**Background**
We supply teaching kits to primary schools and win the business in yearly tenders, so the price is reopened every year. Schools want a programmable robot dog that pupils from 8 years build, program, take apart and build again. It joins a range that they already own.

**Goals**
- Moves and steers on a table top at 0.15 to 0.25 m/s, without fading as the battery runs down.
- Notices a hand ahead and at either side without touch, hears claps and plays tunes.
- One button starts and stops it, and stops all movement even if the pupil's program hangs.
- Runs 3 hours on a charge at 1.3 W average, from a 3.7 V nominal supply. Recharges overnight.
- 20,000 kits a year, at about 25 dollars ex works.

**Constraints**
- Built up, with all leads, it fits a storage bay 150 long, 100 wide and 120 mm high, and weighs at most 170 g.
- Joins the existing plates: 3 mm thick, 4 mm holes on a 6 mm grid, each hole recessed 5 mm across and 0.7 mm deep on both faces. Pupils have a small hooked hand tool, and no other.
- Charges and is programmed through the schools' micro USB B leads, whose overmould measures 8.5 x 10.6 mm.
- Pupils will hold the robot's drive while it runs, force it by hand either way, and lean on the robot's back with 20 N. None of this may break it.
- A battery put in the wrong way round must do no harm. EN 71-1 and EN IEC 62115 apply.
- Indoor use, 10 to 35 °C.
- The maker is a plastics moulder with a small electronics bench. It can't mould two materials in one piece, and it assembles by hand: at most 25 minutes a kit.

The designer's answer:

**What the brief asks of the drive and the frame**

At the 170 g limit the robot weighs 1.7 N. The hard loads come from hands: 20 N on the back, perhaps all on one point of support, and a drive that is held or forced.

**Getting a dog to move**

1. *Two driven rear wheels and two fixed front legs that slide.* Walking legs need cranks and links at every hip. A castor saves little friction and doesn't look like a paw. I assume that a quarter of the weight rests on the feet, with a friction of 0.4. Drag is then 0.17 N, plus 0.04 N of rolling, so each wheel needs 0.21 x 20 / 2 = 2.1 mN m. The wheels steer by their difference in speed, 61 mm apart.

2. *The cell lies crosswise, about 6 mm ahead of the axle as the dog stands.* That puts the heaviest piece, 42 g, over the driven tyres.

3. *Legs of 2 x 8 holes.* Two rivets stop each leg from pivoting. They sit two pitches apart one way and one the other, on the leg's grid and on the body's, which slants the leg 36.87 degrees. With 20 N on one foot, the section through two holes sees 20 x 15.6 / 24 = 13 MPa. Doubled at the holes' edges, that is still well under the 40 or so at which ABS yields. The feet end 4.4 mm higher than the tyres on the grid, so the dog leans 3.6 degrees nose down.

**A gearbox that a child can't strip**

4. *Five spur stages, 193.5 to 1.* The motor is a 10 mm brushed type, 16,500 rpm at 3 V. On a 40 mm tyre this gives 85 rpm and 0.18 m/s. Four stages would run at 0.5 m/s, six at 0.06. A worm would do it in fewer stages, but it loses about half of the torque to sliding and pushes the motor's shaft endwise. At 0.1 mN m from the motor and 9% lost in each mesh, the wheel gets 0.1 x 193.5 x 0.62 = 12 mN m, over five times the need straight ahead.

5. *Gears folded on three steel pins.* At module 0.4 the wheels have 25 and 26 teeth and the pinions 9. The case measures 18 x 36 x 21 mm. Two stand back to back, 6 mm apart, and are together 48 mm wide, as wide as the body. The motor leads run down that gap.

6. *A slipping clutch after the last gear.* A stalled motor gives 3 V / 1,728 rad/s x 0.4 A = 0.69 mN m, which is up to 0.69 x 193.5 x 0.62 = 83 mN m at the wheel. Four spring arms of the output shaft, 0.64 mm thick, sit in a notched star on the last gear and let go at about 18 mN m, either way round. The last mesh then carries 18 / 5.2 = 3.5 N. If one tooth takes it at its tip, the wheel's root sees 6 x 3.5 x 0.86 / (2 x 0.57²) = 28 MPa. A stall without the clutch would bring over 120 MPa.

7. *Acetal against nylon at the first two meshes, at the last one and in the clutch.* These meet the highest speed and the highest force, and unlike plastics wear less on each other. The three middle gears are copies of one acetal piece.

8. *One drive for both sides.* The left one is the right one turned half round, so one set of tools serves both. There are no encoders. Both choices serve the price.

9. *Wheel and tyre are separate,* since the maker can't mould two materials together. The natural rubber tyre has a 20.3 mm bore on a 20.8 mm rim, with a bead behind it, and goes on by hand.

**Joints for small hands**

10. *Two-piece acetal rivets, 65 of them.* Steel M3 screws with nuts weigh about 1 g each and would take the robot past 170 g. A split sleeve snaps through the plates with barbs of 0.25 mm a side, and a 2.3 mm pin wedges its legs in a 2.2 mm bore. With the pin out, the barbs' 45 degree backs let the sleeve come out from the front. The hooked tool gets under the pin's head and into a groove of the flange. Forty-nine rivets hold two layers and 16 hold three.

11. *Shared plates.* The ears are the 3 x 5 plate in a dark colour, the tail is the 5 x 7 plate, and the belly brackets are the neck's angle brackets. A change of colour costs no tool.

**Power and brain**

12. *One 18650 cell.* Three hours at 1.3 W take 3.9 Wh. A 14500 cell of 0.8 Ah holds 3.0 Wh. A second 18650 brings 148 g to 190 g. One of 1.3 Ah holds 4.8 Wh.

13. *A shoulder in the tray passes only the plus button,* so a reversed cell can't seat or reach that contact. Four clips hold the cell, so the lid needn't.

14. *Three switched 3.0 V regulators:* logic, right wheel and left wheel. Speed then holds until the cell is nearly flat. With both motors stalled the draw is 0.88 A, below the 1 A resettable fuse. At 35 °C such a fuse holds only about 0.9 A, but the clutches let the motors stall only for the moment of starting.

15. *The button works a latch that cuts all three regulators,* without the processor's help.

16. *Three infrared pairs,* ahead and at each side, with a 0.8 mm rib between emitter and receiver. The side pairs look through holes of the side plates.

17. *Sockets in an open bay under the controller,* within reach on the finished robot. The battery's plug is too large for a motor's socket. The USB window, 9.2 x 11.4 mm, passes the leads' overmould.

**Making**
- Plates, brackets, housings, battery box: moulded ABS. Flat plates need only two-plate tools. Brackets, lug plates, nose link, housings and tray need slides for holes in a second direction.
- Gears, output shafts, rivets, wheels: moulded acetal or nylon. The gears are gated in their webs or on an end face, never on a tooth.
- Tyres: pressed rubber.
- Cell contacts: stamped phosphor bronze, nickel plated.
- Two FR4 boards, soldered.
- Bought: motors, cell, gear pins, screws, switch, sockets and plugs, infrared parts.

**Assembly and service**
1. Factory, drives: pins, gears from the fast end, output shaft, wired motor, cover, three screws and wheel, all from one side.
2. Factory, controller: swing the board into the floor, sensors first. Lower both into the upturned shell with its button, and drive three screws.
3. Factory, battery tray: swing in the charging board, USB end first, and screw it down.
4. Pupil: side plates and legs on the controller; drives, rear plate, belly brackets and tail as a rump under it; then plug in the leads.
5. Pupil: back plates, neck, head, ears, battery box; teacher: cell and lid; pupil: the battery lead's plug at the box, tyres.
6. Service: the teacher takes off the lid, and the bay's plugs pull out from below.

**Check against the brief**

One need, the toy standards, is missed and holds up the release.
- Speed: met on paper. 0.18 m/s unloaded, about 0.17 with the drag above.
- Hand sensing, claps, tunes: provided for; ranges to be tested. The microphone and buzzer are planned on the controller's board but aren't in the model yet.
- Stop without the program: met by the latch.
- Run time: 4.8 / 1.3 = 3.7 h on paper; to be tested down to the regulators' cut-off.
- Recharge: 1.3 Ah / 0.3 A = 4.3 h plus the tail; met on paper, provided that the plug reaches into the charging socket (see USB leads).
- Size: met. 128 long, 99 high, and 84 wide with the battery lead. Its loop stands 12 mm outside the battery box and can snag, so a closer run or a clip for it must be found before release.
- Mass: met, 148 g estimated.
- Existing plates: met. Thickness, grid, holes and recesses are the brief's, and the rivets' 3.95 mm shank and 4.9 mm flange enter them. Repeated riveting: to be tested.
- USB leads: met for programming as far as the window goes, with 0.7 mm to spare. The USB sockets themselves are still to be drawn, and with them the plug's depth. The charging slot, 9 x 3.7 mm, takes the plug's metal end but not its overmould, so whether the plug reaches far enough in is to be tested. If it doesn't, the end wall must open for the overmould too.
- Held or twisted wheel: to be tested, and the weakest point. A scatter of 0.05 mm in the arms' lift moves the slip between about 9 and 27 mN m by estimate. Arms of 0.8 mm would be (0.8 / 0.64)³ = 1.95 times as stiff and slip at up to 53 mN m, where the last wheel's teeth see 80 MPa, too much for moist nylon. At 27 they see 41 MPa, but moist nylon yields at little more, so they must be tested moist, and the lift held closer than 0.05 mm if they bend. The weakest clutch still passes about twice the (0.17 x 74 / 61 + 0.02) x 20 = 4.5 needed to turn on the spot, with the feet 74 mm from the middle of the axle. Turning must be tested with that clutch. Wear of the clutch is also open.
- 20 N on the back: to be tested. The leg and the output shaft see only 13 MPa each. If one wheel takes it all, though, the shaft tilts in its bearing and pushes on the 1.2 mm gear pin with 20 x 6.5 / 8.8 = 15 N, 6.25 mm beyond the pin's boss. That is 15 x 6.25 / 0.17 = 550 MPa, which a soft steel pin may not take without bending. The pin under each output shaft is therefore of hardened steel, which yields only above 1,000 MPa but costs a little more. Rivets, cases and lid are open.
- Reversed cell: met by shape. The shoulder stops its flat end 1.05 mm short of the plus button's place, and the contact springs only 0.45 mm forward of that.
- Toy standards: missed, and all else in them is to be tested. The lid has no screw, which keeps it simple but leaves the cell within a child's reach. A captive screw must hold the lid, so that only a teacher with a screwdriver gets at the cell; pupils then need the teacher to rivet the box on or take it off, too. Where it goes has to be worked out. Beside the cell only 0.9 mm is free, so its boss must stand outside the box. The right end is taken by the charging plug and the battery lead, and with a screw at the left end alone the right end could be prised up, unless a hook holds it.
- 10 to 35 °C: not shown. Such cells may be charged only up to about 45 °C, so the closed box must be measured while charging at 35.
- Assembly time: to be tested.
- Price: not costed. Parts, labour and tools for 20,000 kits a year must be set against the 25 dollars before release. Shared plates, one drive for both sides and no encoders serve it.

design.py (build123d, millimetres) builds the pieces and their assembly, and ends with product, the parts list, where each made piece names the folder of its shop programs. Its other words: bodies: what moves as one, the first standing still; joins: how the copies of a body hold; joints: a tree, each at 0 in the pose drawn; holds_by: the pair that keeps a setting, or hand, or load; stops: copies that meet at the end of a range; couples: gears, screws, belts and cables; rolls: how it runs on the floor; cables: drawn only; order: each copy with the way it comes from, and how far; show: about six seconds of the product at work; along: threaded on before the wire is fixed; yearly: how many are made in a year; spec: the ratings, loads, sizes and flows of such a product; drives: what moves each axis. Part 1 of 2:

FILE: design.py
"""Puppy from a riveted plate kit: two geared wheel drives, a controller as its chest, a battery box on its rump.

Pieces are placed on the kit's grid: x forward from the controller's front face, y to the puppy's left, z up from
the controller's top. STANCE then sets that grid down on tyres and feet.
"""
import math
from functools import cache

from build123d import *


# ---- The grid
PITCH = 6
PLATE_T = 3
HOLE_D = 4
RECESS_D = 5
RECESS_H, RELIEF_H = 0.7, 0.6  # with and without a hole; at 0.8 their thin rims would not fill
GRID_WALL = PLATE_T - RECESS_H  # a housing's wall, where a rivet's barbs catch behind it
DRAFT = 0.6  # degrees, on deep faces along a mould's pull
LEAD_IN = 0.3

# ---- Rivets: a split, barbed sleeve, locked by a pin
FLANGE_D, FLANGE_PROUD = 4.9, 0.4
PRY_CHAMFER, PRY_GROOVE_D = 0.2, 4.2  # the kit's tool hooks under the pin's head, then into the flange's groove
SHANK_D, SLIT_W = 3.95, 1
BARB, BARB_NOSE, BARB_RAMP = 0.25, 0.12, 30  # the barbs' backs stand at 45 degrees: without its pin a sleeve pulls out
PIN_D, SLEEVE_BORE = 2.3, 2.4  # the pin runs free through the flange
GRIP_BORE, GRIP_L = 2.2, 1.5  # at their tips it wedges the legs against the last hole
HEAD_D, HEAD_H = 5, 0.7
DIMPLE_D, LONG_DIMPLE_D, DIMPLE_H = 2.3, 1.3, 0.5

# ---- Brackets, rings
SHORT_LEG, LONG_LEG, BRACKET_CHAMFER = 15, 18, 1.5
SHORT_LEG_HOLES, LONG_LEG_HOLES = (6, 12), (9, 15)
LUG_SLOT_W, LUG_SLOT_T = 4.2, 1
EYE_D = 7
SPACER_D = 5.9
NECK_SPAN = 4 * PITCH
EAR_DROOP = 30
LEG_SLANT = math.degrees(math.atan2(3, 4))  # the slant of a 3-4-5 triangle, which puts its two rivets on the grid
LEG_HOLES = 8
HIP = (-15, -3)  # x, z of a leg's upper rivet

# ---- Geared motor. Its own frame: z along the axle from the inner face, y up from the axle
AXLE_X, AXLE_Z, MOTOR_GAP = -60, -24, 6
CASE_W, CASE_FOOT, CASE_TOP, CASE_T, CASE_R = 18, -9, 27, 21, 2
CASE_SPLIT, CASE_FLOOR, CASE_ROOF = 12, 1.4, 19.2
CASE_SIDE_HOLES, CASE_TOP_HOLES = (0, 6, 12), (-6, 6)
CASE_ROW, COVER_ROW = 9, 15  # heights of those holes
CASE_SCREWS = [(-6.2, 20), (6.2, 20), (6.1, -6.1)]
CASE_PEG, CASE_PEG_D, CASE_PEG_H = (-6.1, -6.1), 1.6, 2
WIRE_D, WIRE_Y, WIRE_WAY_W, WIRE_PINCH, WIRE_SLANT = 0.8, 16.5, 1, 0.7, 30  # each lead is pinched in a notch of the seam
WIRE_CREST = 7.25  # x at which the notch's ramp meets the seam
MODULE, PRESSURE_ANGLE, SHIFT, BACKLASH = 0.4, 20, 0.4, 0.06
PINION_TEETH, FIRST_TEETH, STEP_TEETH, PINION_TIP_D = 9, 25, 26, 4.56
ADDENDUM, PINION_DEDENDUM = 1.1, 1.3  # modules; the wheels' long tips keep a contact ratio of 1.2 with the bores' play taken up
WHEEL_DEDENDUM = 1.05  # 0.1 under the pinions' shortened tips
RATIO = FIRST_TEETH * STEP_TEETH**4 / PINION_TEETH**5  # 193.5 to 1
STEP_CENTRES = MODULE * (PINION_TEETH + STEP_TEETH) / 2
MOTOR_Y = 2 * STEP_CENTRES + MODULE * (PINION_TEETH + FIRST_TEETH) / 2
GEAR_Z, LAYER, FACE_W, GEAR_H = 1.8, 2.1, 1.8, 4.1  # lowest gear, step to the next, wheel width, height
GEAR_PIN_D, GEAR_PIN_L, GEAR_PIN_Z, GEAR_BORE = 1.2, 18, 0.9, 1.26
GEAR_PIN_END = GEAR_PIN_Z + GEAR_PIN_L
SEAT_D, SEAT_H = 3.3, 0.8  # the lowest gear is hollow underneath, to give its pin a deep seat
FIRST_HUB_D, FIRST_HUB_H = 2.6, 8.4  # its hub reaches past the motor to a boss of the cover
GATE_CIRCLE, GATE_WELL_D, GATE_WELL_H = 6.2, 1.3, 0.15  # three pin gates lie sunk in each wheel's web
KNURL_D, KNURL_L = 1.28, 4.5  # the pin under the output shaft is pressed in; the other two lie in blind holes of both halves
PINION_H, PINION_BORE, ROTOR_KNURL_D = 2.4, 0.98, 1.07  # pressed on the motor's knurled shaft
CLUTCH_Z = GEAR_Z + 4 * LAYER
CLUTCH_WEB, STAR_D, STAR_H, NOTCHES = 2, 6.2, 3, 12
ARM_R, ARM_T, ARM_Z, ARM_SWEEP = 4.4, 0.64, 0.8, 75  # the clutch's arms run both ways from each spoke, so it slips alike both ways
NOSE_W, NOSE_RIDE = 0.8, 0.22  # the arms rest unstrained; at about 18 mN m their noses ride out of the notches
NOSE_AT = (STAR_D + NOSE_W) / 2 - NOSE_RIDE
SPIGOT_D, SPOKE_W, SPOKE_Z, SPOKE_TOP = 3, 1.8, STAR_H + 0.2, 4.6
SPOKE_HUB_D, SPOKE_FILLET, STAR_ROOM_D, STAR_ROOM_R = 5.4, 0.5, 7, 0.3
SHAFT_Z = CLUTCH_Z + CLUTCH_WEB
JOURNAL_D, JOURNAL_PLAY, END_PLAY, FLATS_W = 4.8, 0.2, 0.25, 4
CAN_D, CAN_FLATS, CAN_L, CAN_Z, ROTOR_D, ROTOR_L = 10, 8, 12, 6.1, 1, 4.3  # size M10 motor
CAN_SEAT_W = 1  # the motor lies on a land of the cover, without draft, which sets its pinion's depth of mesh
TERMINAL = (2.6, -2.4)
MOTOR_RPM = 16500

# ---- Wheel and tyre, in the geared motor's frame
WHEEL_FACE, WHEEL_FACE_D, WHEEL_HOLE_CIRCLE = 27, 17.6, 12
RIM_D, HUB_D, HUB_Z, FLATS_END = 20.8, 7, 21.4, 25.2
SHAFT_HEAD_D, SHAFT_HEAD_Z, SHAFT_NECK_D = 4.1, 26.2, 3.85  # the hub is pressed over the head
WHEEL_GRIP = 0.08  # on the shaft's flats
TYRE_D, TYRE_SIDE_D, TYRE_OUT, TYRE_W, TYRE_SHOULDER = 40, 38, 32, 9, 1.8
DISH_D, DISH_FLOOR_D, DISH_H, DISH_BORE = 28.8, 23.2, 3, 19.4
TYRE_BORE, TYRE_BEAD = RIM_D - 0.5, RIM_D - 1.3  # stretched 2.4% over the rim, with a bead behind it
TREAD_BLOCKS, GROOVE_W, GROOVE_FLOOR_D, GROOVE_PHASE = 18, 2, 34.8, 12

# ---- Tapping screws: 1.7 in the cases, 1.4 in the charging board
SCREW_D, SCREW_L, SCREW_HEAD = 1.7, 12, (3.2, 1.4)
PILOT_D, CLEAR_D, HEAD_POCKET_D, HEAD_POCKET_H, BOSS_D = 1.3, 1.9, 3.5, 1.5, 3.8
BOARD_SCREW_D, BOARD_SCREW_L, BOARD_SCREW_HEAD, BOARD_PILOT_D, BOARD_CLEAR_D = 1.4, 4, (2.7, 1.15), 1.1, 1.6

# ---- Controller. Its own frame: origin in the middle of its top
CONTROLLER_W, CONTROLLER_H = 42, 18
CONTROLLER_R = 3  # 4 would leave too little wall at the corner holes
CONTROLLER_X = -CONTROLLER_W / 2
SHELL_WALL, FLOOR_T = 0.95, 1.5
SHELL_RIM = FLOOR_T - CONTROLLER_H
TOP_HOLES = [(x, y) for x in range(-18, 19, PITCH) for y in (-18, -12, 12, 18)]
FRONT_HOLES, FRONT_ROW = range(-12, 13, PITCH), -3
REAR_HOLES, FRONT_HOLE_X, SIDE_ROW = (-12, -6), 18, -9
CORNER_PAD_X = 14  # from here forward the side walls are thick, and carry the legs' rivets
BELLY_HOLES = [(x, s * y) for x, y in ((-18, 12), (-12, 18)) for s in (-1, 1)]
FLOOR_HOLES = [*BELLY_HOLES, (-18, -6), (-18, 6)]
PANEL_W, PANEL_TOP, PANEL_T = 33.6, -8.2, 1.5
EYE_ROW, FRONT_EYES, FRONT_WINDOW_D = -13.5, (-3, 3), 5
SIDE_EYE_ROW, SIDE_EYES, SIDE_WINDOW_W = -14.5, (0, 6), 4  # they look through holes of the side plates
FRONT_LENS, SIDE_LENS = (5, 8.6, 0), (3, 5.2, 0.35)  # diameter, length and flange of T-1 3/4 and T-1 infrared parts
BAFFLE_T, SIDE_BAFFLE_X = 0.8, 2.45  # a rib of the floor keeps each emitter's light from its receiver
LED_LEG, LED_PITCH, LED_HOLE_D = 1.3, 2.54, 0.9
FRONT_EYE_X = CONTROLLER_W / 2 - 0.5 - FRONT_LENS[1] - LED_LEG
SIDE_EYE_Y = CONTROLLER_W / 2 - 1.3 - SIDE_LENS[1] - LED_LEG
BUTTON_X, BUTTON_L, BUTTON_W, BUTTON_R = -6.5, 7, 17.6, 1
BUTTON_PAD = (-2, 3.2, 8, 1.3)  # x from, x to, width and height of the pad that stands proud for a finger
BUTTON_TRAVEL, BUTTON_FREE = 0.25, 0.3  # the switch's stroke, and the room over the button's flange
SWITCH_W, SWITCH_BODY_H, SWITCH_H, PLUNGER_D = 6, 3.4, 4.3, 3.5
MIC_X, MIC_DISH_D, MIC_WELL_D = 13, 6.4, 3.8
LAMP_AT, PORT_D = (-1, -3.5), 1.5
BOARD_T, BOARD_Z, BOARD_REAR, BOARD_FRONT, BOARD_W = 1, -9.8, -19.6, 18, 35
BOARD_TOP = BOARD_Z + BOARD_T
POSTS, POST_POCKET_H = [(-17.2, 0), (7.5, -8), (7.5, 8)], 2.2
USB_AT, USB_WINDOW = (14.8, 11.7), (9.2, 11.4)  # underneath; passes the 8.5 x 10.6 overmould of a micro USB B plug
USB_PEGS, PEG_D = [(9, 15), (16.6, 6.6)], 2  # they back the board against that plug
# All other sockets stand in a bay of the floor, which is open from below on the finished robot
BAY_ROOF, BAY_WALL, BAY_R = -14.6, 1.1, 2
BAY_ROOMS = [(-14.4, 4.2, 23), (0, 6.9, 9.2)]  # x from, x to, width
LEAD_X, LEAD_SOCKETS = -2.5, {"battery": 0, "right": -7.85, "left": 7.85}
PORTS = {"port 3": (-12, -6.7), "port 4": (-12, 6.7), "radio": (4.1, 0)}
BAY_WINDOWS = [(LEAD_X, 0, 6.8, 22.4), (*PORTS["port 3"], 4.5, 8.8), (*PORTS["port 4"], 4.5, 8.8),
               (*PORTS["radio"], 4.5, 7.6)]  # x, y, length, width

# ---- Upright two-pin sockets: width, depth, height, height with the plug in, pitch, pins off the middle, hole in the board
MOTOR_PORT = (5.9, 4.5, 6, 8, 2, 0.55, 0.75)  # JST PH
BATTERY_PORT = (7.4, 5.75, 7, 9.8, 2.5, 0.525, 1)  # JST XH: its plug is too large for a motor's socket
LEAD_PORTS = {"battery": BATTERY_PORT, "right": MOTOR_PORT, "left": MOTOR_PORT}
PORT_WALL, PORT_BASE, PORT_TAIL = 0.55, 2, 3.4

# ---- Two-pin socket and plug, JST ZH 1.5. Own frame: origin between the pins, mouth toward +x
SOCKET_W, SOCKET_H, SOCKET_BACK, SOCKET_MOUTH, SOCKET_PITCH, SOCKET_HOLE_D = 4.5, 3.7, -1.2, 4.8, 1.5, 0.7
SOCKET_PIN_D, SOCKET_TAIL, SOCKET_WALL = 0.5, 2.7, 0.5
PLUG_W, PLUG_H, PLUG_GRIP_H, PLUG_IN, PLUG_OUT, PLUG_Z = 3.5, 2.6, 3.4, 3.4, 1.1, 1.85
PLUG_RIB, PLUG_RIB_H, PLUG_CAVITY = 0.4, 0.4, (1.1, 1.7)  # ribs stand beside and between the two crimp cavities
LEAD_D = 0.8

# ---- Battery box. Its own frame: origin under the middle of its feet
BOX_X, BOX_Z = -57, 6
TRAY_W, TRAY_L, TRAY_CHAMFER = 24, 71.4, 1.2
TRAY_BOTTOM, TRAY_FLOOR, TRAY_RIM, TRAY_SIDE, TRAY_END = 2.2, 3.3, 17.3, 1.9, 1
TRAY_HOLES, TRAY_ROW = range(-12, 25, PITCH), 6
TRAY_FEET, FOOT_D = [(x, s * y) for x, y in ((6, 12), (-3, 6)) for s in (-1, 1)], 6.8
SCOOP_W, SCOOP_Z, SCOOP_R = 30, 11.2, 6
DIP_W, DIP_H = 8, 1.6
CATCH_TOP, CATCH_RIDGE, CATCH_END, CATCH_FOOT, CATCH_X = 20.3, 21.1, 31.5, 34.2, 10.55
USB_X, USB_SLOT_W, USB_SLOT_H = -5, 9, 3.7  # takes a micro USB B plug
LAMP_SLOT, CORNER_NOTCH = (0.6, 4.3, 5.3), (5.3, -32, 9.1)  # x from, x to, top; x, y, top
NOTCH_CHAMFER = (0.8, 0.5)
# The socket's shroud fills that corner: a grooved cheek with a bevelled foot, a rib under the plug, and a collar with a stepped sill
COLLAR_Y, COLLAR_X, SILL_BACK, SILL_Z, SILL_TAB = -32.4, 11.1, -31.2, (1.2, 4), (8, 9.9)
CHEEK_T, CHEEK_RIB_X, CHEEK_GROOVE = 1, 6.4, ((-35.1, -34.4), (4, 7.8), 0.3)  # the groove's y, z and depth
CRADLE_Y, CRADLE_T, CRADLE_H, CRADLE_END = 15.2, 1.2, 6.2, 6.8
CLIP_X, CLIP_T = 8.8, 1.5  # ribs on the walls clip over the cell, so that the lid doesn't carry it
CLIP_WINDOW = (8, 9.4)  # x from and to; through these holes in the floor the mould reaches the clips
# Only the plus button passes the shoulder. A reversed cell is too long for the room between shoulder and end stop
SHOULDER = ((3.8, 5.2), -31.45, 20, -33.4)  # x from and to, y of its face, top, y of its back under the lid
END_STOP = ((-2.8, -1), 32.6, 18.7, 33.62)
SIGN_AT, SIGN_L, SIGN_W, SIGN_H = (3.5, 4), 4, 1, 0.3  # plus and minus signs on the floor
TAIL_POCKET_D, SOCKET_POCKET_D, TAIL_POCKET_WALL = 2.8, 3.4, 1  # room under the board's solder joints
LID_W, LID_L, LID_TOP, LID_CHAMFER, LID_WALL, LID_SKIRT = 21, 69.2, 27, 4.5, 1, 15.3
LID_RECESS, LID_RECESS_X, LID_RECESS_Z = (13.5, 30.4), 9.5, 20.75
LID_TAB_END = 22  # the skirt is cut away from here on, where tray and lid are too stiff to give
LID_END_WALL = 0.9  # leaves room for the contacts' tips
CELL_D, CELL_L, CELL_Z = 18.4, 65, 16.6  # IEC 18650
CHARGER_T, CHARGER_W, CHARGER_L, CHARGER_ENDS, CHARGER_NECK = 0.8, 19.5, 68.6, (-17.1, 20), (-8.55, -5.55)
CHARGER_TOP = TRAY_FLOOR + CHARGER_T
CHARGER_SCREWS = [(1.5, -19.5), (2.5, 25)]
BOX_SOCKET = (CORNER_NOTCH[0] + 0.1 + SOCKET_W / 2, COLLAR_Y + SOCKET_MOUTH)
CONTACT_X, CONTACT_Y, CONTACT_T, CONTACT_W, CONTACT_R = 1.5, 33.2, 0.3, 3, 1
CONTACT_LEG_W, CONTACT_LEG_L, CONTACT_SLOT = 2, 1.3, (2.4, 0.6)
CONTACT_STEM, CONTACT_TIP = 0.8, 0.9  # the tip leads the cell in over 0.9 mm
CONTACT_BACK, CONTACT_LEAN, CONTACT_FLARE = 14, 17, 40  # degrees from upright: back to the wall, toward the cell, and the tip
CONTACT_HEEL_Y = 34.65  # the heel bears on the tray's end wall, which takes the spring's moment off the solder
CONTACT_PRELOAD = 4  # degrees that the cell bends a contact back about its heel: 0.45 mm and 2 N

# ---- Stance: the feet end higher on the grid than the tyres, so the puppy leans a little nose down
LEG_DOWN = Vector(math.sin(math.radians(LEG_SLANT)), 0, -math.cos(math.radians(LEG_SLANT)))
LEG_ACROSS = Vector(-LEG_DOWN.Z, 0, LEG_DOWN.X)
HEEL = Vector(HIP[0] - AXLE_X, 0, HIP[1] - AXLE_Z) + LEG_DOWN * PITCH * (LEG_HOLES - 1)
LEAN = math.degrees(math.asin((TYRE_D - PITCH) / 2 / HEEL.length) + math.atan2(HEEL.Z, HEEL.X))
STANCE = Pos(0, 0, TYRE_D / 2) * Rot(0, LEAN, 0) * Pos(-AXLE_X, 0, -AXLE_Z)

CUT = Mode.SUBTRACT
FROM_BASE = (Align.CENTER, Align.CENTER, Align.MIN)


# ---------------------------------------------------------------- Features that many pieces share
def slope(degrees):
    return math.tan(math.radians(degrees))


def slab(x, y, z, mode=Mode.ADD):
    """A block between two limits on each axis."""
    with Locations((min(x), min(y), min(z))):
        Box(*(abs(b - a) for a, b in (x, y, z)), align=Align.MIN, mode=mode)


def rounds(points, d, z0, z1, mode=Mode.ADD):
    """Upright cylinders from z0 to z1."""
    with Locations(*[(x, y, min(z0, z1)) for x, y in points]):
        Cylinder(d / 2, abs(z1 - z0), align=FROM_BASE, mode=mode)


def bosses(points, d, root, tip, mode=Mode.ADD):
    """Upright bosses, d across at the tip, with draft toward the root."""
    radii = (d / 2 + abs(tip - root) * slope(DRAFT), d / 2)
    with Locations(*[(x, y, min(root, tip)) for x, y in points]):
        Cone(*(radii if root < tip else radii[::-1]), abs(tip - root), align=FROM_BASE, mode=mode)


def bores(points, out, d, depth):
    """Round pockets from points on a face that looks along out."""
    with Locations(*[Plane(p, z_dir=-Vector(out)).location for p in points]):
        Cylinder(d / 2, depth, align=FROM_BASE, mode=CUT)


def lead_ins(points, out, d):
    """Chamfers at the mouths of holes of diameter d."""
    with Locations(*[Plane(p, z_dir=-Vector(out)).location for p in points]):
        Cone(d / 2 + LEAD_IN, d / 2, LEAD_IN, align=FROM_BASE, mode=CUT)


def grid_holes(points, out, far_recess=False):
    """Rivet holes from points on a face that looks along out: recessed at the mouth, and in a plate on both faces."""
    bores(points, out, RECESS_D, RECESS_H)
    bores(points, out, HOLE_D, PLATE_T + 0.1 * (not far_recess))
    if far_recess:
        bores([Vector(p) - Vector(out) * GRID_WALL for p in points], out, RECESS_D, RECESS_H)


def plate_holes(points):
    grid_holes([(x, y, PLATE_T) for x, y in points], (0, 0, 1), far_recess=True)


def grid(columns, rows):
    return [((i - (columns - 1) / 2) * PITCH, (j - (rows - 1) / 2) * PITCH) for i in range(columns) for j in range(rows)]


# ---------------------------------------------------------------- Plates and brackets
def grid_plate(rows, columns):
    with BuildPart() as plate:
        with BuildSketch():
            if rows == 1:
                SlotOverall(columns * PITCH, PITCH)
            else:
                RectangleRounded(columns * PITCH, rows * PITCH, PITCH / 2)
        extrude(amount=PLATE_T)
        plate_holes(grid(columns, rows))
    return plate.part


def make_strip_1x3():
    return grid_plate(1, 3)


def make_plate_2x7():
    return grid_plate(2, 7)


def make_leg():
    return grid_plate(2, LEG_HOLES)


def make_plate_3x3():
    return grid_plate(3, 3)


def make_plate_3x5():
    return grid_plate(3, 5)


def make_plate_3x7():
    return grid_plate(3, 7)


def make_plate_5x7():
    return grid_plate(5, 7)


DIAGONAL = PITCH * math.sqrt(0.5)
NECK_HOLES = [(0, 0), *[p for k in (1, 3, 4) for p in ((k * PITCH, 0), (0, k * PITCH))],
              *[(NECK_SPAN / 2 + (k - row) * DIAGONAL, NECK_SPAN / 2 - (k + row) * DIAGONAL) for row in (0, 1) for k in (-1, 0, 1)]]


def make_neck_plate():
    """Right-angled triangle, with two rows of holes at 45 degrees and windows where no hole fits."""
    with BuildPart() as plate:
        with BuildSketch():
            Polygon((0, 0), (NECK_SPAN, 0), (0, NECK_SPAN), align=None)
            offset(amount=PITCH / 2)
            with Locations(Location((12, -1.1), 0), Location((-1.1, 12), 90)):
                RectangleRounded(4.6, 1.5, 0.3, mode=CUT)
            with Locations(Location((20.6, 4.4), -45), Location((4.4, 20.6), -45)):
                RectangleRounded(3.4, 1.6, 0.3, mode=CUT)
            Polygon((2.8, 2.8), (5.6, 4.1), (4.1, 5.6), align=None, mode=CUT)
        extrude(amount=PLATE_T)
        plate_holes(NECK_HOLES)
    return plate.part


def make_angle_bracket():
    """Two holes wide. The short leg lies along y, the long one stands along z."""
    columns, fall = (-PITCH / 2, PITCH / 2), (SHORT_LEG - PLATE_T) * slope(DRAFT)
    with BuildPart() as bracket:
        with BuildSketch(Plane.YZ):
            Polygon((BRACKET_CHAMFER, 0), (SHORT_LEG, 0), (SHORT_LEG, PLATE_T - fall), (PLATE_T, PLATE_T),
                    (PLATE_T, LONG_LEG), (0, LONG_LEG), (0, BRACKET_CHAMFER), align=None)
        extrude(amount=PITCH, both=True)
        fillet(bracket.edges().filter_by(Axis.Z).group_by(Axis.Y)[-1], PITCH / 2)
        fillet(bracket.edges().filter_by(Axis.Y).group_by(Axis.Z)[-1], PITCH / 2)
        grid_holes([(x, 0, z) for x in columns for z in LONG_LEG_HOLES], (0, -1, 0), far_recess=True)
        grid_holes([(x, y, 0) for x in columns for y in SHORT_LEG_HOLES], (0, 0, -1))
        # Inside the short leg the recesses run out as channels, so that this face draws along the leg
        with BuildSketch(Plane((0, SHORT_LEG_HOLES[0] - RECESS_D / 2, GRID_WALL), (1, 0, 0), (0, slope(DRAFT), 1))):
            with Locations(*[(x, PITCH + RECESS_D / 2) for x in columns]):
                SlotCenterToCenter(2 * PITCH, RECESS_D, rotation=90)
        extrude(amount=PLATE_T, mode=CUT)
        # Room at the corner for rivet heads of a neighbouring plate
        with BuildSketch(Plane.XZ):
            with Locations(*[(x, 0) for x in columns]):
                SlotCenterToCenter(PITCH, RECESS_D, rotation=90)
        extrude(amount=-RELIEF_H, mode=CUT)
        bores([(x, 0, 0) for x in columns], (0, 0, -1), RECESS_D, RELIEF_H)
    return bracket.part


def lugs(faces):
    """Round lugs under a plate's edge at (x, y), looking along x. A slot through the plate is their inner recess."""
    for x, y in faces:
        way = math.copysign(1, x)
        with Locations(Plane((x, y, 0), z_dir=(-way, 0, 0)).location):
            Cylinder(PITCH / 2, PLATE_T, align=FROM_BASE)
        grid_holes([(x, y, 0)], (way, 0, 0))
        slab((x - way * GRID_WALL, x - way * (GRID_WALL + LUG_SLOT_T)), (y - LUG_SLOT_W / 2, y + LUG_SLOT_W / 2), (-PITCH, PITCH), CUT)


LUG_PLATE_HOLES = [(x, y) for x, y in grid(3, 3) if not (x and y)]
LUG_PLATE_LUGS = [(1.5 * x, y) for x, y in grid(3, 3) if x and y]
NOSE_HOLES, NOSE_LUG = [(0, 0), (PITCH, 0)], [(2 * PITCH, 0)]


def make_lug_plate():
    with BuildPart() as plate:
        Box(3 * PITCH, 3 * PITCH, PLATE_T, align=FROM_BASE)
        lugs(LUG_PLATE_LUGS)
        plate_holes(LUG_PLATE_HOLES)
    return plate.part


def make_nose_link():
    with BuildPart() as link:
        with BuildSketch():
            Circle(PITCH / 2)
            Rectangle(2 * PITCH, PITCH, align=(Align.MIN, Align.CENTER))
        extrude(amount=PLATE_T)
        lugs(NOSE_LUG)
        plate_holes(NOSE_HOLES)
    return link.part


def make_eye_ring():
    with BuildPart() as ring:
        Cylinder(EYE_D / 2, PLATE_T, align=FROM_BASE)
        plate_holes([(0, 0)])
    return ring.part


def make_spacer():
    with BuildPart() as spacer:
        Cylinder(SPACER_D / 2, PLATE_T, align=FROM_BASE)
        rounds([(0, 0)], HOLE_D, 0, PLATE_T, CUT)
        lead_ins([(0, 0, PLATE_T)], (0, 0, 1), HOLE_D)
        lead_ins([(0, 0, 0)], (0, 0, -1), HOLE_D)
    return spacer.part


# ---------------------------------------------------------------- Rivets; z = 0 is the face of the first plate
def rivet_sleeve(layers):
    tip, shank, rim = -layers * PLATE_T, SHANK_D / 2, FLANGE_D / 2
    crest = tip + RECESS_H - (shank + BARB - HOLE_D / 2)  # the backs of the barbs lie on the edge of the last hole
    nose = shank - (crest - tip - BARB_NOSE) * slope(BARB_RAMP)
    with BuildPart() as sleeve:
        with BuildSketch(Plane.XZ):
            Polygon((0, crest), (shank, crest), (shank, -RECESS_H), (rim, -RECESS_H), (rim, -0.15), (PRY_GROOVE_D / 2, -0.15),
                    (PRY_GROOVE_D / 2, 0.05), (rim, 0.15), (rim, FLANGE_PROUD), (0, FLANGE_PROUD), align=None)
        revolve(axis=Axis.Z)
        # Each barb is the shank's own round, set aside: squeezed together, the legs pass the hole
        for x in (-BARB, BARB):
            with BuildSketch(Plane.XZ.shift_origin((x, 0, 0))):
                Polygon((0, tip), (nose - BARB_NOSE, tip), (nose, tip + BARB_NOSE), (shank, crest), (shank - 2 * BARB, crest + 2 * BARB),
                        (0, crest + 2 * BARB), align=None)
            revolve(axis=Axis((x, 0, 0), (0, 0, 1)))
        slab((-SLIT_W / 2, SLIT_W / 2), (-PITCH, PITCH), (tip, -RECESS_H), CUT)
        with BuildSketch(Plane.XZ):
            Polygon((0, tip), (GRIP_BORE / 2, tip), (GRIP_BORE / 2, tip + GRIP_L), (SLEEVE_BORE / 2, -RECESS_H - 0.5),
                    (SLEEVE_BORE / 2, FLANGE_PROUD), (0, FLANGE_PROUD), align=None)
        revolve(axis=Axis.Z, mode=CUT)
        lead_ins([(0, 0, FLANGE_PROUD)], (0, 0, 1), SLEEVE_BORE)
    return sleeve.part


def rivet_pin(layers, dimple_d):
    top, tip = FLANGE_PROUD + HEAD_H, 0.1 - layers * PLATE_T
    with BuildPart() as pin:
        with BuildSketch(Plane.XZ):
            with BuildLine():
                Polyline((0, top - DIMPLE_H), (0, tip), (PIN_D / 2 - LEAD_IN, tip), (PIN_D / 2, tip + LEAD_IN), (PIN_D / 2, FLANGE_PROUD),
                         (HEAD_D / 2 - PRY_CHAMFER, FLANGE_PROUD), (HEAD_D / 2, FLANGE_PROUD + PRY_CHAMFER), (HEAD_D / 2, top),
                         (dimple_d / 2, top))
                TangentArc((0, top - DIMPLE_H), (dimple_d / 2, top), tangent=(1, 0))
            make_face()
        revolve(axis=Axis.Z)
    return pin.part


def make_short_sleeve():
    return rivet_sleeve(2)


def make_long_sleeve():
    return rivet_sleeve(3)


def make_short_pin():
    return rivet_pin(2, DIMPLE_D)


def make_long_pin():
    return rivet_pin(3, LONG_DIMPLE_D)


# ---------------------------------------------------------------- Geared motor
def polar(r, degrees):
    return r * math.cos(math.radians(degrees)), r * math.sin(math.radians(degrees))


@cache
def gear_outline(teeth):
    """Involute teeth, the first on +x. Pinions are shifted out and wheels in, so that centres stay standard."""
    shift, dedendum = (SHIFT, PINION_DEDENDUM) if teeth == PINION_TEETH else (-SHIFT, WHEEL_DEDENDUM)
    pitch_r, alpha = MODULE * teeth / 2, math.radians(PRESSURE_ANGLE)
    base, root = pitch_r * math.cos(alpha), pitch_r + MODULE * (shift - dedendum)
    tip = PINION_TIP_D / 2 if teeth == PINION_TEETH else pitch_r + MODULE * (ADDENDUM + shift)
    thick = MODULE * (math.pi / 2 + 2 * shift * math.tan(alpha)) - BACKLASH / 2

    def flank(r, side, at):
        roll = math.acos(min(base / r, 1))
        return polar(r, at + side * math.degrees(thick / 2 / pitch_r + math.tan(alpha) - alpha - math.tan(roll) + roll))

    mid, step = (2 * base + tip) / 3, 360 / teeth
    with BuildSketch() as outline:
        with BuildLine():
            for at in (k * step for k in range(teeth)):
                for side in (-1, 1):
                    Line(flank(root, side, at), flank(base, side, at))
                    ThreePointArc(*(flank(r, side, at) for r in (base, mid, tip)))
                ThreePointArc(flank(tip, -1, at), polar(tip, at), flank(tip, 1, at))
                ThreePointArc(flank(root, 1, at), polar(root, at + step / 2), flank(root, -1, at + step))
        make_face()
    return outline.sketch


def make_motor_pinion():
    with BuildPart() as pinion:
        extrude(gear_outline(PINION_TEETH), PINION_H, dir=(0, 0, 1))
        rounds([(0, 0)], PINION_BORE, 0, PINION_H, CUT)
        lead_ins([(0, 0, PINION_H)], (0, 0, 1), PINION_BORE)
    return pinion.part


GATES = [polar(GATE_CIRCLE / 2, 120 * k) for k in range(3)]


def compound_gear(teeth, hollow=0, hub=0):
    with BuildPart() as gear:
        extrude(gear_outline(teeth), FACE_W, dir=(0, 0, 1))
        extrude(gear_outline(PINION_TEETH), GEAR_H, dir=(0, 0, 1))
        if hub:
            bosses([(0, 0)], FIRST_HUB_D, GEAR_H, hub)
        rounds([(0, 0)], GEAR_BORE, 0, max(GEAR_H, hub), CUT)
        if hollow:
            rounds([(0, 0)], SEAT_D + 0.5, 0, hollow, CUT)
        lead_ins([(0, 0, hollow)], (0, 0, -1), GEAR_BORE)
        rounds(GATES, GATE_WELL_D, 0, GATE_WELL_H, CUT)
    return gear.part


def make_first_gear():
    return compound_gear(FIRST_TEETH, SEAT_H, FIRST_HUB_H)


def make_step_gear():
    return compound_gear(STEP_TEETH)


def make_clutch_gear():
    """The last wheel, with the star that drives the output shaft. The flanks of its notches stand at 45 degrees."""
    apex, bottom, mouth = NOSE_AT - (NOSE_W / 2 + 0.01) * math.sqrt(2), NOSE_AT - NOSE_W / 2 - 0.05, STAR_D / 2 + 0.1
    with BuildPart() as gear:
        extrude(gear_outline(STEP_TEETH), CLUTCH_WEB, dir=(0, 0, 1))
        with BuildSketch(Plane.XY.offset(CLUTCH_WEB)):
            Circle(STAR_D / 2)
            Circle(SPIGOT_D / 2 + 0.15, mode=CUT)
            with PolarLocations(0, NOTCHES, ARM_SWEEP):
                Polygon((bottom, apex - bottom), (mouth, apex - mouth), (mouth, mouth - apex), (bottom, bottom - apex), align=None, mode=CUT)
        extrude(amount=STAR_H)
        rounds([(0, 0)], GEAR_BORE, 0, CLUTCH_WEB, CUT)
        lead_ins([(0, 0, 0)], (0, 0, -1), GEAR_BORE)
        rounds(GATES, GATE_WELL_D, 0, GATE_WELL_H, CUT)
    return gear.part


def make_output_shaft():
    """Two spokes carry four spring arms, whose noses lie in the star. Above them: the journal, and two flats and a head for the wheel."""
    seat, flats_end, head, end = (z - SHAFT_Z for z in (HUB_Z, FLATS_END, SHAFT_HEAD_Z, WHEEL_FACE - 0.1))
    roots = (0, 180)
    with BuildPart() as shaft:
        with BuildSketch(Plane.XY.offset(ARM_Z)) as spring:
            Circle(SPOKE_HUB_D / 2)
            Rectangle(2 * ARM_R, SPOKE_W)
            for root in roots:
                with BuildLine(mode=Mode.PRIVATE) as arms:
                    CenterArc((0, 0), ARM_R, root - ARM_SWEEP, 2 * ARM_SWEEP)
                SlotArc(arms.edge(), ARM_T)
            fillet(spring.vertices().filter_by(lambda v: math.isclose(abs(v.Y), SPOKE_W / 2, abs_tol=0.01)), SPOKE_FILLET)
        extrude(amount=SPOKE_TOP - ARM_Z)
        with BuildSketch(Plane.XZ) as star_room:
            Rectangle(STAR_ROOM_D / 2, SPOKE_Z, align=Align.MIN)
            fillet(star_room.vertices().group_by(Axis.X)[-1], STAR_ROOM_R)
        revolve(axis=Axis.Z, mode=CUT)
        with BuildSketch(Plane.XY.offset(ARM_Z)):
            for side in (-1, 1):
                with PolarLocations((NOSE_AT + ARM_R) / 2, len(roots), side * ARM_SWEEP):
                    SlotCenterToCenter(ARM_R - NOSE_AT, NOSE_W)
        extrude(amount=SPOKE_Z - ARM_Z)
        bosses([(0, 0)], SPIGOT_D, SPOKE_Z, 0)
        bosses([(0, 0)], JOURNAL_D, SPOKE_TOP, seat)
        with BuildSketch(Plane.XY.offset(seat)):
            Circle(JOURNAL_D / 2)
            Rectangle(FLATS_W, JOURNAL_D + 1, mode=Mode.INTERSECT)
        extrude(amount=flats_end - seat)
        with BuildSketch(Plane.XZ):
            Polygon((0, flats_end), (SHAFT_NECK_D / 2, flats_end), (SHAFT_NECK_D / 2, head), (SHAFT_HEAD_D / 2, head + 0.1),
                    (SHAFT_HEAD_D / 2, end - LEAD_IN), (SHAFT_HEAD_D / 2 - 0.2, end), (0, end), align=None)
        revolve(axis=Axis.Z)
        bosses([(0, 0)], GEAR_BORE + 0.02, 0, GEAR_PIN_END + 0.5 - SHAFT_Z, CUT)
    return shaft.part


GEAR_PINS = [(0, k * STEP_CENTRES) for k in range(3)]  # under the output shaft, in the middle, next to the motor


def case_half(face, floor, row):
    """Walls and rivet holes of the half whose outer face is at z = face, and inner one at z = floor."""
    half, way = CASE_W / 2, math.copysign(1, face - CASE_SPLIT)
    inner, top = half - GRID_WALL + 0.05, CASE_TOP - GRID_WALL + 0.05
    with BuildPart() as case:
        with BuildSketch(Plane.YZ):
            Polygon((CASE_FOOT, CASE_SPLIT), (CASE_TOP, CASE_SPLIT), (CASE_TOP, face),
                    (CASE_FOOT + abs(face - CASE_SPLIT) * slope(DRAFT), face), align=None)
        extrude(amount=half, both=True)
        fillet([e for e in case.edges() if abs(e.tangent_at().Z) > 0.9], CASE_R)
        for outline in ("gears", "top rivets", "motor"):
            with BuildSketch(Plane.XY.offset(CASE_SPLIT)) as room:
                if outline == "gears":
                    with Locations((0, (CASE_FOOT + 1.4 + top - 1) / 2)):
                        RectangleRounded(2 * inner, top - 1 - CASE_FOOT - 1.4, 0.7)
                elif outline == "top rivets":
                    with Locations((0, top - 0.8)):
                        RectangleRounded(CASE_W - 1.9, 1.6, 0.4)
                else:
                    with Locations((0, MOTOR_Y)):
                        Circle(CAN_D / 2 + 0.1)
            extrude(amount=abs(floor - CASE_SPLIT), dir=(0, 0, way), taper=DRAFT, mode=CUT)
        bosses([*CASE_SCREWS, CASE_PEG], BOSS_D, floor, CASE_SPLIT)
        for side in (-1, 1):
            # Cheeks on the motor's flats
            with BuildSketch(Plane.XY.offset(CASE_SPLIT)):
                with Locations((side * (CAN_FLATS / 2 + 0.7), MOTOR_Y - 0.4)):
                    Rectangle(1.2, 1.6)
            extrude(amount=abs(floor - CASE_SPLIT), dir=(0, 0, way), taper=-DRAFT)
            grid_holes([(side * half, y, row) for y in CASE_SIDE_HOLES], (side, 0, 0))
        grid_holes([(x, CASE_TOP, row) for x in CASE_TOP_HOLES], (0, 1, 0))
    return case.part


WIRE_FLOOR = CASE_W / 2 - WIRE_WAY_W
WIRE_LIP = WIRE_CREST + WIRE_PINCH / math.cos(math.radians(WIRE_SLANT))
WIRE_GROOVE = [(WIRE_CREST, CASE_SPLIT), (WIRE_FLOOR, CASE_SPLIT - (WIRE_FLOOR - WIRE_CREST) / slope(WIRE_SLANT)), (WIRE_FLOOR, 0),
               (CASE_W / 2, 0), (CASE_W / 2, CASE_SPLIT)]
WIRE_NOTCH = [(WIRE_LIP, CASE_SPLIT), (WIRE_LIP - 2, CASE_SPLIT + 2 / slope(WIRE_SLANT)), (WIRE_LIP - 2, CASE_SPLIT)]


def wire_ways(section):
    """A way for one lead in each side wall. The leads are laid in before the cover goes on, so the motor comes ready wired."""
    for side in (-1, 1):
        with BuildSketch(Plane.XZ.offset(-WIRE_Y), mode=Mode.PRIVATE) as notch:
            Polygon(*[(side * x, z) for x, z in section], align=None)
        extrude(notch.sketch, WIRE_WAY_W / 2, both=True, mode=CUT)


def make_gear_case():
    """The inner half: it carries the gear pins and the ledges that the motor stands on."""
    half = case_half(0, CASE_FLOOR, CASE_ROW)
    with BuildPart() as case:
        add(half)
        bosses(GEAR_PINS[2:], SEAT_D, CASE_FLOOR, GEAR_Z + SEAT_H - 0.05)
        for (x, y), layer in zip(GEAR_PINS, (2, 1)):
            bosses([(x, y - 0.55)], BOSS_D, CASE_FLOOR, GEAR_Z + layer * LAYER - 0.05)  # set back from the teeth of the gear beside it
        rounds(GEAR_PINS, GEAR_PIN_D, GEAR_PIN_Z, CASE_SPLIT, CUT)
        bosses([(side * 3.6, MOTOR_Y + 0.4) for side in (-1, 1)], 1.8, CASE_FLOOR, CAN_Z)
        rounds(CASE_SCREWS, PILOT_D, CASE_ROOF - SCREW_L - 0.7, CASE_SPLIT, CUT)
        rounds([CASE_PEG], CASE_PEG_D + 0.1, CASE_SPLIT - CASE_PEG_H - 0.5, CASE_SPLIT, CUT)
        bosses([CASE_PEG], CASE_PEG_D - 0.1, CASE_SPLIT, CASE_FLOOR + 1, CUT)  # cored
        lead_ins([(x, y, CASE_SPLIT) for x, y in CASE_SCREWS], (0, 0, 1), PILOT_D)
        lead_ins([(*CASE_PEG, CASE_SPLIT)], (0, 0, 1), CASE_PEG_D + 0.1)
        wire_ways(WIRE_GROOVE)
    return case.part


COVER_RELIEFS = [(x, CASE_TOP - PITCH / 2) for x in CASE_TOP_HOLES]


def make_gear_cover():
    """The outer half: bearing of the output shaft, upper seats of the pins, pads that keep the motor in its cradle."""
    half, thrust = case_half(CASE_T, CASE_ROOF, COVER_ROW), SHAFT_Z + SPOKE_TOP + END_PLAY
    seat, hub_stop = MOTOR_Y - CAN_D / 2, GEAR_Z + FIRST_HUB_H + 0.15
    with BuildPart() as cover:
        add(half)
        bosses(GEAR_PINS[:1], 8, CASE_ROOF, thrust)
        bosses(GEAR_PINS[:1], JOURNAL_D + JOURNAL_PLAY, thrust, CASE_T, CUT)
        lead_ins([(0, 0, thrust)], (0, 0, -1), JOURNAL_D + JOURNAL_PLAY)
        for pin, tip in zip(GEAR_PINS[1:], (SHAFT_Z + 0.15, hub_stop)):
            bosses([pin], 3.3, CASE_ROOF, tip)
            bosses([pin], GEAR_PIN_D + 0.02, tip, GEAR_PIN_END + 0.4, CUT)
            lead_ins([(*pin, tip)], (0, 0, -1), GEAR_PIN_D + 0.05)
        # The motor's seat, along the boss over the first gear
        with BuildSketch(Plane.YZ):
            Polygon((seat - LEAD_IN, hub_stop), (seat, hub_stop + LEAD_IN), (seat, CASE_ROOF), (seat - LEAD_IN, CASE_ROOF), align=None)
        extrude(amount=CAN_SEAT_W / 2, both=True)
        rounds([(side * 2.4, MOTOR_Y + 2.4) for side in (-1, 1)], 1.8, CAN_Z + CAN_L + 0.15, CASE_ROOF)
        rounds([CASE_PEG], CASE_PEG_D, CASE_SPLIT - CASE_PEG_H, CASE_SPLIT)
        bosses(CASE_SCREWS, CLEAR_D - 0.1, CASE_T, CASE_SPLIT, CUT)
        rounds(CASE_SCREWS, HEAD_POCKET_D, CASE_T - HEAD_POCKET_H, CASE_T, CUT)
        rounds(COVER_RELIEFS, RECESS_D, CASE_T - RELIEF_H, CASE_T, CUT)
        wire_ways(WIRE_NOTCH)
    return cover.part


def make_motor_can():
    """Front face on z = 0, shaft toward -z."""
    with BuildPart() as can:
        with BuildSketch():
            Circle(CAN_D / 2)
            Rectangle(CAN_FLATS, CAN_D, mode=Mode.INTERSECT)
        extrude(amount=CAN_L)
        rounds([(0, 0)], 4, -0.6, CAN_L + 0.6)
        for side in (-1, 1):
            slab((side * TERMINAL[0] - 0.5, side * TERMINAL[0] + 0.5), (TERMINAL[1] - 0.1, TERMINAL[1] + 0.1), (CAN_L, CAN_L + 0.9))
        rounds([(0, 0)], ROTOR_D + 0.06, -0.6, CAN_L, CUT)
    return can.part


def make_motor_rotor():
    with BuildPart() as rotor:
        rounds([(0, 0)], ROTOR_D, -ROTOR_L, CAN_L - 0.05)
        chamfer(rotor.edges().group_by(Axis.Z)[0], 0.1)
        rounds([(0, 0)], ROTOR_KNURL_D, LEAD_IN - ROTOR_L, PINION_H - LEAD_IN - ROTOR_L)
    return rotor.part


def make_gear_pin():
    with BuildPart() as pin:
        Cylinder(GEAR_PIN_D / 2, GEAR_PIN_L, align=FROM_BASE)
        chamfer(pin.edges().filter_by(GeomType.CIRCLE), GEAR_PIN_D / 10)
    return pin.part


def make_knurled_pin():
    plain = make_gear_pin()
    with BuildPart() as pin:
        add(plain)
        rounds([(0, 0)], KNURL_D, LEAD_IN, KNURL_L)
    return pin.part


def tapping_screw(d, length, head_d, head_h):
    with BuildPart() as screw:
        with BuildSketch(Plane.XZ):
            Polygon((0, -length), (0.15, -length), (d / 2, 0.8 * d - length), (d / 2, 0), (head_d / 2, 0), (head_d / 2, 0.57 * head_h),
                    (0.35 * head_d, head_h), (0, head_h), align=None)
        revolve(axis=Axis.Z)
        with BuildSketch(Plane.XY.offset(head_h)):
            Rectangle(d, d / 4)
            Rectangle(d / 4, d)
        extrude(amount=-d / 2, mode=CUT)
    return screw.part


def make_case_screw():
    return tapping_screw(SCREW_D, SCREW_L, *SCREW_HEAD)


def make_board_screw():
    return tapping_screw(BOARD_SCREW_D, BOARD_SCREW_L, *BOARD_SCREW_HEAD)


WHEEL_HOLES = [polar(WHEEL_HOLE_CIRCLE / 2, 45 + 90 * k) for k in range(4)]
RIM_Z = WHEEL_FACE - RECESS_H


def make_wheel():
    back, rim = WHEEL_FACE - PLATE_T, RIM_D / 2
    with BuildPart() as wheel:
        with BuildSketch(Plane.XZ):
            Polygon((0, HUB_Z), (HUB_D / 2 - 0.1, HUB_Z), (HUB_D / 2 - 0.05, back), (rim, back),
                    (rim, RIM_Z - LEAD_IN), (rim - LEAD_IN, RIM_Z), (WHEEL_FACE_D / 2, RIM_Z),
                    (WHEEL_FACE_D / 2, WHEEL_FACE), (0, WHEEL_FACE), align=None)
        revolve(axis=Axis.Z)
        grid_holes([(x, y, WHEEL_FACE) for x, y in WHEEL_HOLES], (0, 0, 1), far_recess=True)
        with BuildSketch(Plane.XY.offset(HUB_Z)):
            Circle((JOURNAL_D - WHEEL_GRIP) / 2)
            Rectangle(FLATS_W - WHEEL_GRIP, JOURNAL_D, mode=Mode.INTERSECT)
        extrude(amount=FLATS_END + 0.15 - HUB_Z, mode=CUT)
        rounds([(0, 0)], SHAFT_NECK_D, FLATS_END, WHEEL_FACE, CUT)
        rounds([(0, 0)], SHAFT_HEAD_D + 0.4, SHAFT_HEAD_Z - 0.15, WHEEL_FACE, CUT)
    return wheel.part


TYRE_MID = TYRE_OUT - TYRE_W / 2

def make_tyre():
    """Dished on the outside, cored from the inside, with staggered tread blocks."""
    inner, dish, back = TYRE_OUT - TYRE_W, TYRE_OUT - DISH_H, WHEEL_FACE - PLATE_T
    with BuildPart() as tyre:
        with BuildSketch(Plane.XZ):
            Polygon((WHEEL_FACE_D / 2, RIM_Z), (TYRE_BORE / 2, RIM_Z), (TYRE_BORE / 2, back), (TYRE_BEAD / 2, back),
                    (TYRE_BEAD / 2, back - 0.3), (RIM_D / 2 + 0.2, inner),
                    (12.4, inner), (13.2, inner + 3.5), (14.8, inner + 3.5), (15.6, inner),  # core
                    (TYRE_SIDE_D / 2, inner), (TYRE_D / 2, inner + TYRE_SHOULDER), (TYRE_D / 2, TYRE_OUT - TYRE_SHOULDER),
                    (TYRE_SIDE_D / 2, TYRE_OUT), (DISH_D / 2, TYRE_OUT), (DISH_FLOOR_D / 2, dish), (DISH_BORE / 2, dish),
                    (DISH_BORE / 2, WHEEL_FACE), (WHEEL_FACE_D / 2, WHEEL_FACE), align=None)
        revolve(axis=Axis.Z)
        for way, stagger in ((1, 0), (-1, 180 / TREAD_BLOCKS)):
            with BuildSketch(Plane.XY.offset(TYRE_MID)):
                with PolarLocations(GROOVE_FLOOR_D / 2, TREAD_BLOCKS, GROOVE_PHASE + stagger):
                    Rectangle(PITCH, GROOVE_W, align=(Align.MIN, Align.CENTER))
            extrude(amount=way * TYRE_W, mode=CUT)
    return tyre.part


# ---------------------------------------------------------------- Controller
HALF = CONTROLLER_W / 2
CORNER_HOLES = [(x, y) for x, y in TOP_HOLES if abs(x) == abs(y) == 18]
BARB_WINDOW = (4.9, 1.2)  # length and height of the windows that free the barbs in the corner holes
SIDE_WINDOWS = [((x - SIDE_WINDOW_W / 2, x + SIDE_WINDOW_W / 2), (side * (HALF - 1.5), side * HALF), (SHELL_RIM, SIDE_EYE_ROW + SIDE_WINDOW_W / 2))
                for x in SIDE_EYES for side in (-1, 1)]


def make_controller_shell():
    with BuildPart() as shell:
        with BuildSketch():
            RectangleRounded(CONTROLLER_W, CONTROLLER_W, CONTROLLER_R)
        extrude(amount=SHELL_RIM)
        chamfer(shell.edges().group_by(Axis.Z)[-1], 0.25)
        with BuildSketch(Plane.XY.offset(SHELL_RIM)):
            RectangleRounded(CONTROLLER_W - 2 * SHELL_WALL, CONTROLLER_W - 2 * SHELL_WALL, CONTROLLER_R - SHELL_WALL)
            for side in (-1, 1):
                with Locations((CORNER_PAD_X, side * (HALF - GRID_WALL / 2 + 0.1))):
                    Rectangle(HALF, GRID_WALL, align=(Align.MIN, Align.CENTER), mode=CUT)
        extrude(amount=-SHELL_RIM - GRID_WALL, taper=0.5, mode=CUT)
        # The front is thick behind its row of holes, and open below for the floor's panel
        with BuildSketch(Plane.XY.offset(-GRID_WALL)):
            with Locations((HALF - 1.3, 0)):
                Rectangle(1.8, 30)
        extrude(amount=-PANEL_TOP - GRID_WALL, dir=(0, 0, -1), taper=DRAFT)
        slab((HALF - PLATE_T, HALF), (-PANEL_W / 2 - 0.05, PANEL_W / 2 + 0.05), (SHELL_RIM, PANEL_TOP), CUT)
        bosses(POSTS, BOSS_D, -GRID_WALL, BOARD_TOP)
        bosses(USB_PEGS, PEG_D, -GRID_WALL, BOARD_TOP)
        rounds(POSTS, PILOT_D, BOARD_TOP, -3, CUT)
        lead_ins([(x, y, BOARD_TOP) for x, y in POSTS], (0, 0, -1), PILOT_D)
        grid_holes([(x, y, 0) for x, y in TOP_HOLES if (x, y) not in CORNER_HOLES], (0, 0, 1))
        rounds(CORNER_HOLES, HOLE_D, -PLATE_T, 0, CUT)
        for x, y in CORNER_HOLES:
            slab((x - BARB_WINDOW[0] / 2, x + BARB_WINDOW[0] / 2), (y * 16 / 18, y * HALF / 18), (-GRID_WALL - BARB_WINDOW[1], -GRID_WALL), CUT)
        bores([(HALF, y, FRONT_ROW) for y in FRONT_HOLES], (1, 0, 0), RECESS_D, RECESS_H)
        bores([(HALF, y, FRONT_ROW) for y in FRONT_HOLES], (1, 0, 0), HOLE_D + 0.1, PLATE_T + 0.1)
        for side in (-1, 1):
            grid_holes([(FRONT_HOLE_X, side * HALF, SIDE_ROW)], (0, side, 0))
            bores([(x, side * HALF, SIDE_ROW) for x in REAR_HOLES], (0, side, 0), RECESS_D, SHELL_WALL + 0.2)
        for window in SIDE_WINDOWS:
            slab(*window, CUT)
        with BuildSketch():
            with Locations((BUTTON_X, 0)):
                RectangleRounded(BUTTON_L + 0.4, BUTTON_W + 0.4, BUTTON_R + 0.2)
        extrude(amount=-GRID_WALL, mode=CUT)
        rounds([(MIC_X, 0)], MIC_DISH_D, -0.3, 0, CUT)
        rounds([(MIC_X, 0)], MIC_WELL_D, -0.6, 0, CUT)
        rounds([(MIC_X, 0), LAMP_AT], PORT_D, -GRID_WALL, 0, CUT)
    return shell.part


LUG_TOP, LUG_OUT, LUG_ENDS = -5.8, 19.9, (-16.5, -2.9)
LUG_ARCH = (REAR_HOLES[0] - 2.6, REAR_HOLES[0] + 2.6)  # over the rivet that comes up through the floor
PANEL_GROOVES = ((-6.3, PANEL_TOP), (0, -12), (6.3, PANEL_TOP))  # y and top; the sensor windows lie between them


def make_controller_floor():
    """The floor, with the sensor panel at the front, the sensors' baffles, the bay for the sockets, and lugs for the rear side rivets."""
    bottom, pad = -CONTROLLER_H, GRID_WALL - CONTROLLER_H
    with BuildPart() as floor:
        for side in (-1, 1):
            inner = side * (HALF - GRID_WALL)
            with BuildSketch(Plane.YZ.offset(LUG_ENDS[0])):
                Polygon((inner - side * 0.07, SHELL_RIM), (side * LUG_OUT, SHELL_RIM), (side * LUG_OUT, LUG_TOP),
                        (inner + side * 0.04, LUG_TOP), align=None)
            extrude(amount=LUG_ENDS[1] - LUG_ENDS[0], dir=(1, 0, 0))
            slab(LUG_ARCH, (side * 18.5, side * HALF), (pad, pad + 1.2), CUT)
            bores([(x, side * HALF, SIDE_ROW) for x in REAR_HOLES], (0, side, 0), HOLE_D, PLATE_T)
        rounds(BELLY_HOLES, 6.8, SHELL_RIM, pad)
        slab((-HALF, BAY_ROOMS[0][0]), (-2 * PITCH, 2 * PITCH), (SHELL_RIM, pad))
        with BuildSketch(Plane.XY.offset(SHELL_RIM)):
            RectangleRounded(2 * LUG_OUT, 2 * LUG_OUT, CONTROLLER_R - 1.1)
        extrude(amount=CONTROLLER_H, mode=Mode.INTERSECT)
        with BuildSketch(Plane.XY.offset(bottom)):
            RectangleRounded(CONTROLLER_W, CONTROLLER_W, CONTROLLER_R)
        extrude(amount=FLOOR_T)
        with BuildSketch(Plane.XZ):
            Polygon((HALF, SHELL_RIM), (HALF, PANEL_TOP), (HALF - PANEL_T + 0.1, PANEL_TOP), (HALF - PANEL_T, SHELL_RIM), align=None)
        extrude(amount=PANEL_W / 2, both=True)
        with BuildSketch(Plane.XY.offset(BOARD_Z - 0.1)):
            with Locations((FRONT_EYE_X - 1, 0)):
                Rectangle(HALF - PANEL_T / 2 - FRONT_EYE_X + 1, BAFFLE_T, align=(Align.MIN, Align.CENTER))
            with Locations(Location((SIDE_BAFFLE_X, SIDE_EYE_Y - 1), 90), Location((SIDE_BAFFLE_X, 1 - SIDE_EYE_Y), -90)):
                Rectangle(LUG_OUT - SIDE_EYE_Y + 0.9, BAFFLE_T, align=(Align.MIN, Align.CENTER))
        extrude(amount=BOARD_Z - 0.1 - SHELL_RIM, dir=(0, 0, -1), taper=-DRAFT)
        bores([(HALF, y, EYE_ROW) for y in FRONT_EYES], (1, 0, 0), FRONT_WINDOW_D, PANEL_T + 0.1)
        for y, top in PANEL_GROOVES:
            slab((HALF - 0.3, HALF), (y - 0.25, y + 0.25), (SHELL_RIM + 0.2, top), CUT)
        bosses(POSTS, 5.4, SHELL_RIM, bottom + POST_POCKET_H + 1.2)
        bosses(POSTS, BOSS_D + 0.2, SHELL_RIM, BOARD_Z)
        for wall, z, top, mode in ((BAY_WALL, SHELL_RIM, BAY_ROOF + BAY_WALL, Mode.ADD), (0, bottom, BAY_ROOF, CUT)):
            for start, end, width in BAY_ROOMS:
                with BuildSketch(Plane.XY.offset(z)):
                    with Locations(((start + end) / 2, 0)):
                        RectangleRounded(end - start + 2 * wall, width + 2 * wall, BAY_R + wall)
                extrude(amount=top - z, taper=DRAFT, mode=mode)
        with BuildSketch(Plane.XY.offset(BAY_ROOF)):
            for x, y, length, width in BAY_WINDOWS:
                with Locations((x, y)):
                    Rectangle(length, width)
        extrude(amount=BAY_WALL, mode=CUT)
        bosses(POSTS, CLEAR_D - 0.1, BOARD_Z, bottom, CUT)
        rounds(POSTS, HEAD_POCKET_D, bottom, bottom + POST_POCKET_H, CUT)
        grid_holes([(x, y, bottom) for x, y in FLOOR_HOLES], (0, 0, -1))
        with BuildSketch(Plane.XY.offset(bottom)):
            with Locations(USB_AT):
                RectangleRounded(*USB_WINDOW, 0.8)
        extrude(amount=FLOOR_T, mode=CUT)
    return floor.part


def make_start_button():
    """Its stem stands on the switch and its flange keeps it in. Its rear edge lies low, clear of the back plate."""
    with BuildPart() as button:
        with BuildSketch():
            RectangleRounded(BUTTON_L, BUTTON_W, BUTTON_R)
        extrude(amount=-GRID_WALL)
        with BuildSketch(Plane.XY.offset(-GRID_WALL)):
            RectangleRounded(BUTTON_L + 2, BUTTON_W, BUTTON_R)
        extrude(amount=-1)
        with BuildSketch(Plane.XY.offset(-GRID_WALL - 1)):
            RectangleRounded(BUTTON_L - 2.4, BUTTON_W - 2.4, 0.5)
        extrude(amount=GRID_WALL - 0.4, taper=1, mode=CUT)
        bosses([(0, 0)], 2.4, -1.4, BOARD_TOP + SWITCH_H + BUTTON_FREE)
        start, end, width, height = BUTTON_PAD
        with BuildSketch():
            with Locations(((start + end) / 2, 0)):
                RectangleRounded(end - start, width, 2 * BUTTON_R)
        extrude(amount=height, taper=10)
    return button.part


def make_switch_body():
    with BuildPart() as body:
        Box(SWITCH_W, SWITCH_W, SWITCH_BODY_H, align=FROM_BASE)
        rounds([(0, 0)], PLUNGER_D + 0.1, 1.5 - BUTTON_TRAVEL, SWITCH_BODY_H, CUT)
        with GridLocations(4.5, 7.6, 2, 2):
            Box(0.7, 1.6, 0.3, align=FROM_BASE)
    return body.part


def make_switch_plunger():
    with BuildPart() as plunger:
        rounds([(0, 0)], PLUNGER_D, 1.5, SWITCH_H)
    return plunger.part


def infrared_part(d, length, flange, row):
    """A leaded emitter or receiver, looking along +x, with its legs bent up into the board at the origin."""
    z = row - BOARD_Z
    with BuildPart() as part:
        with BuildSketch(Plane((LED_LEG, 0, z))):
            with BuildLine():
                Polyline((length, 0), (0, 0), (0, d / 2), (length - d / 2, d / 2))
                RadiusArc((length - d / 2, d / 2), (length, 0), d / 2)
            make_face()
            if flange:
                Rectangle(1, d / 2 + flange, align=Align.MIN)
        revolve(axis=Axis((0, 0, z), (1, 0, 0)))
        for y in (-LED_PITCH / 2, LED_PITCH / 2):
            slab((-0.25, LED_LEG), (y - 0.25, y + 0.25), (z - 0.25, z + 0.25))
            slab((-0.25, 0.25), (y - 0.25, y + 0.25), (z, BOARD_T + 0.8))
    return part.part


def make_front_sensor():
    return infrared_part(*FRONT_LENS, EYE_ROW)


def make_side_sensor():
    return infrared_part(*SIDE_LENS, SIDE_EYE_ROW)


SOCKET_POLES = (-SOCKET_PITCH / 2, SOCKET_PITCH / 2)
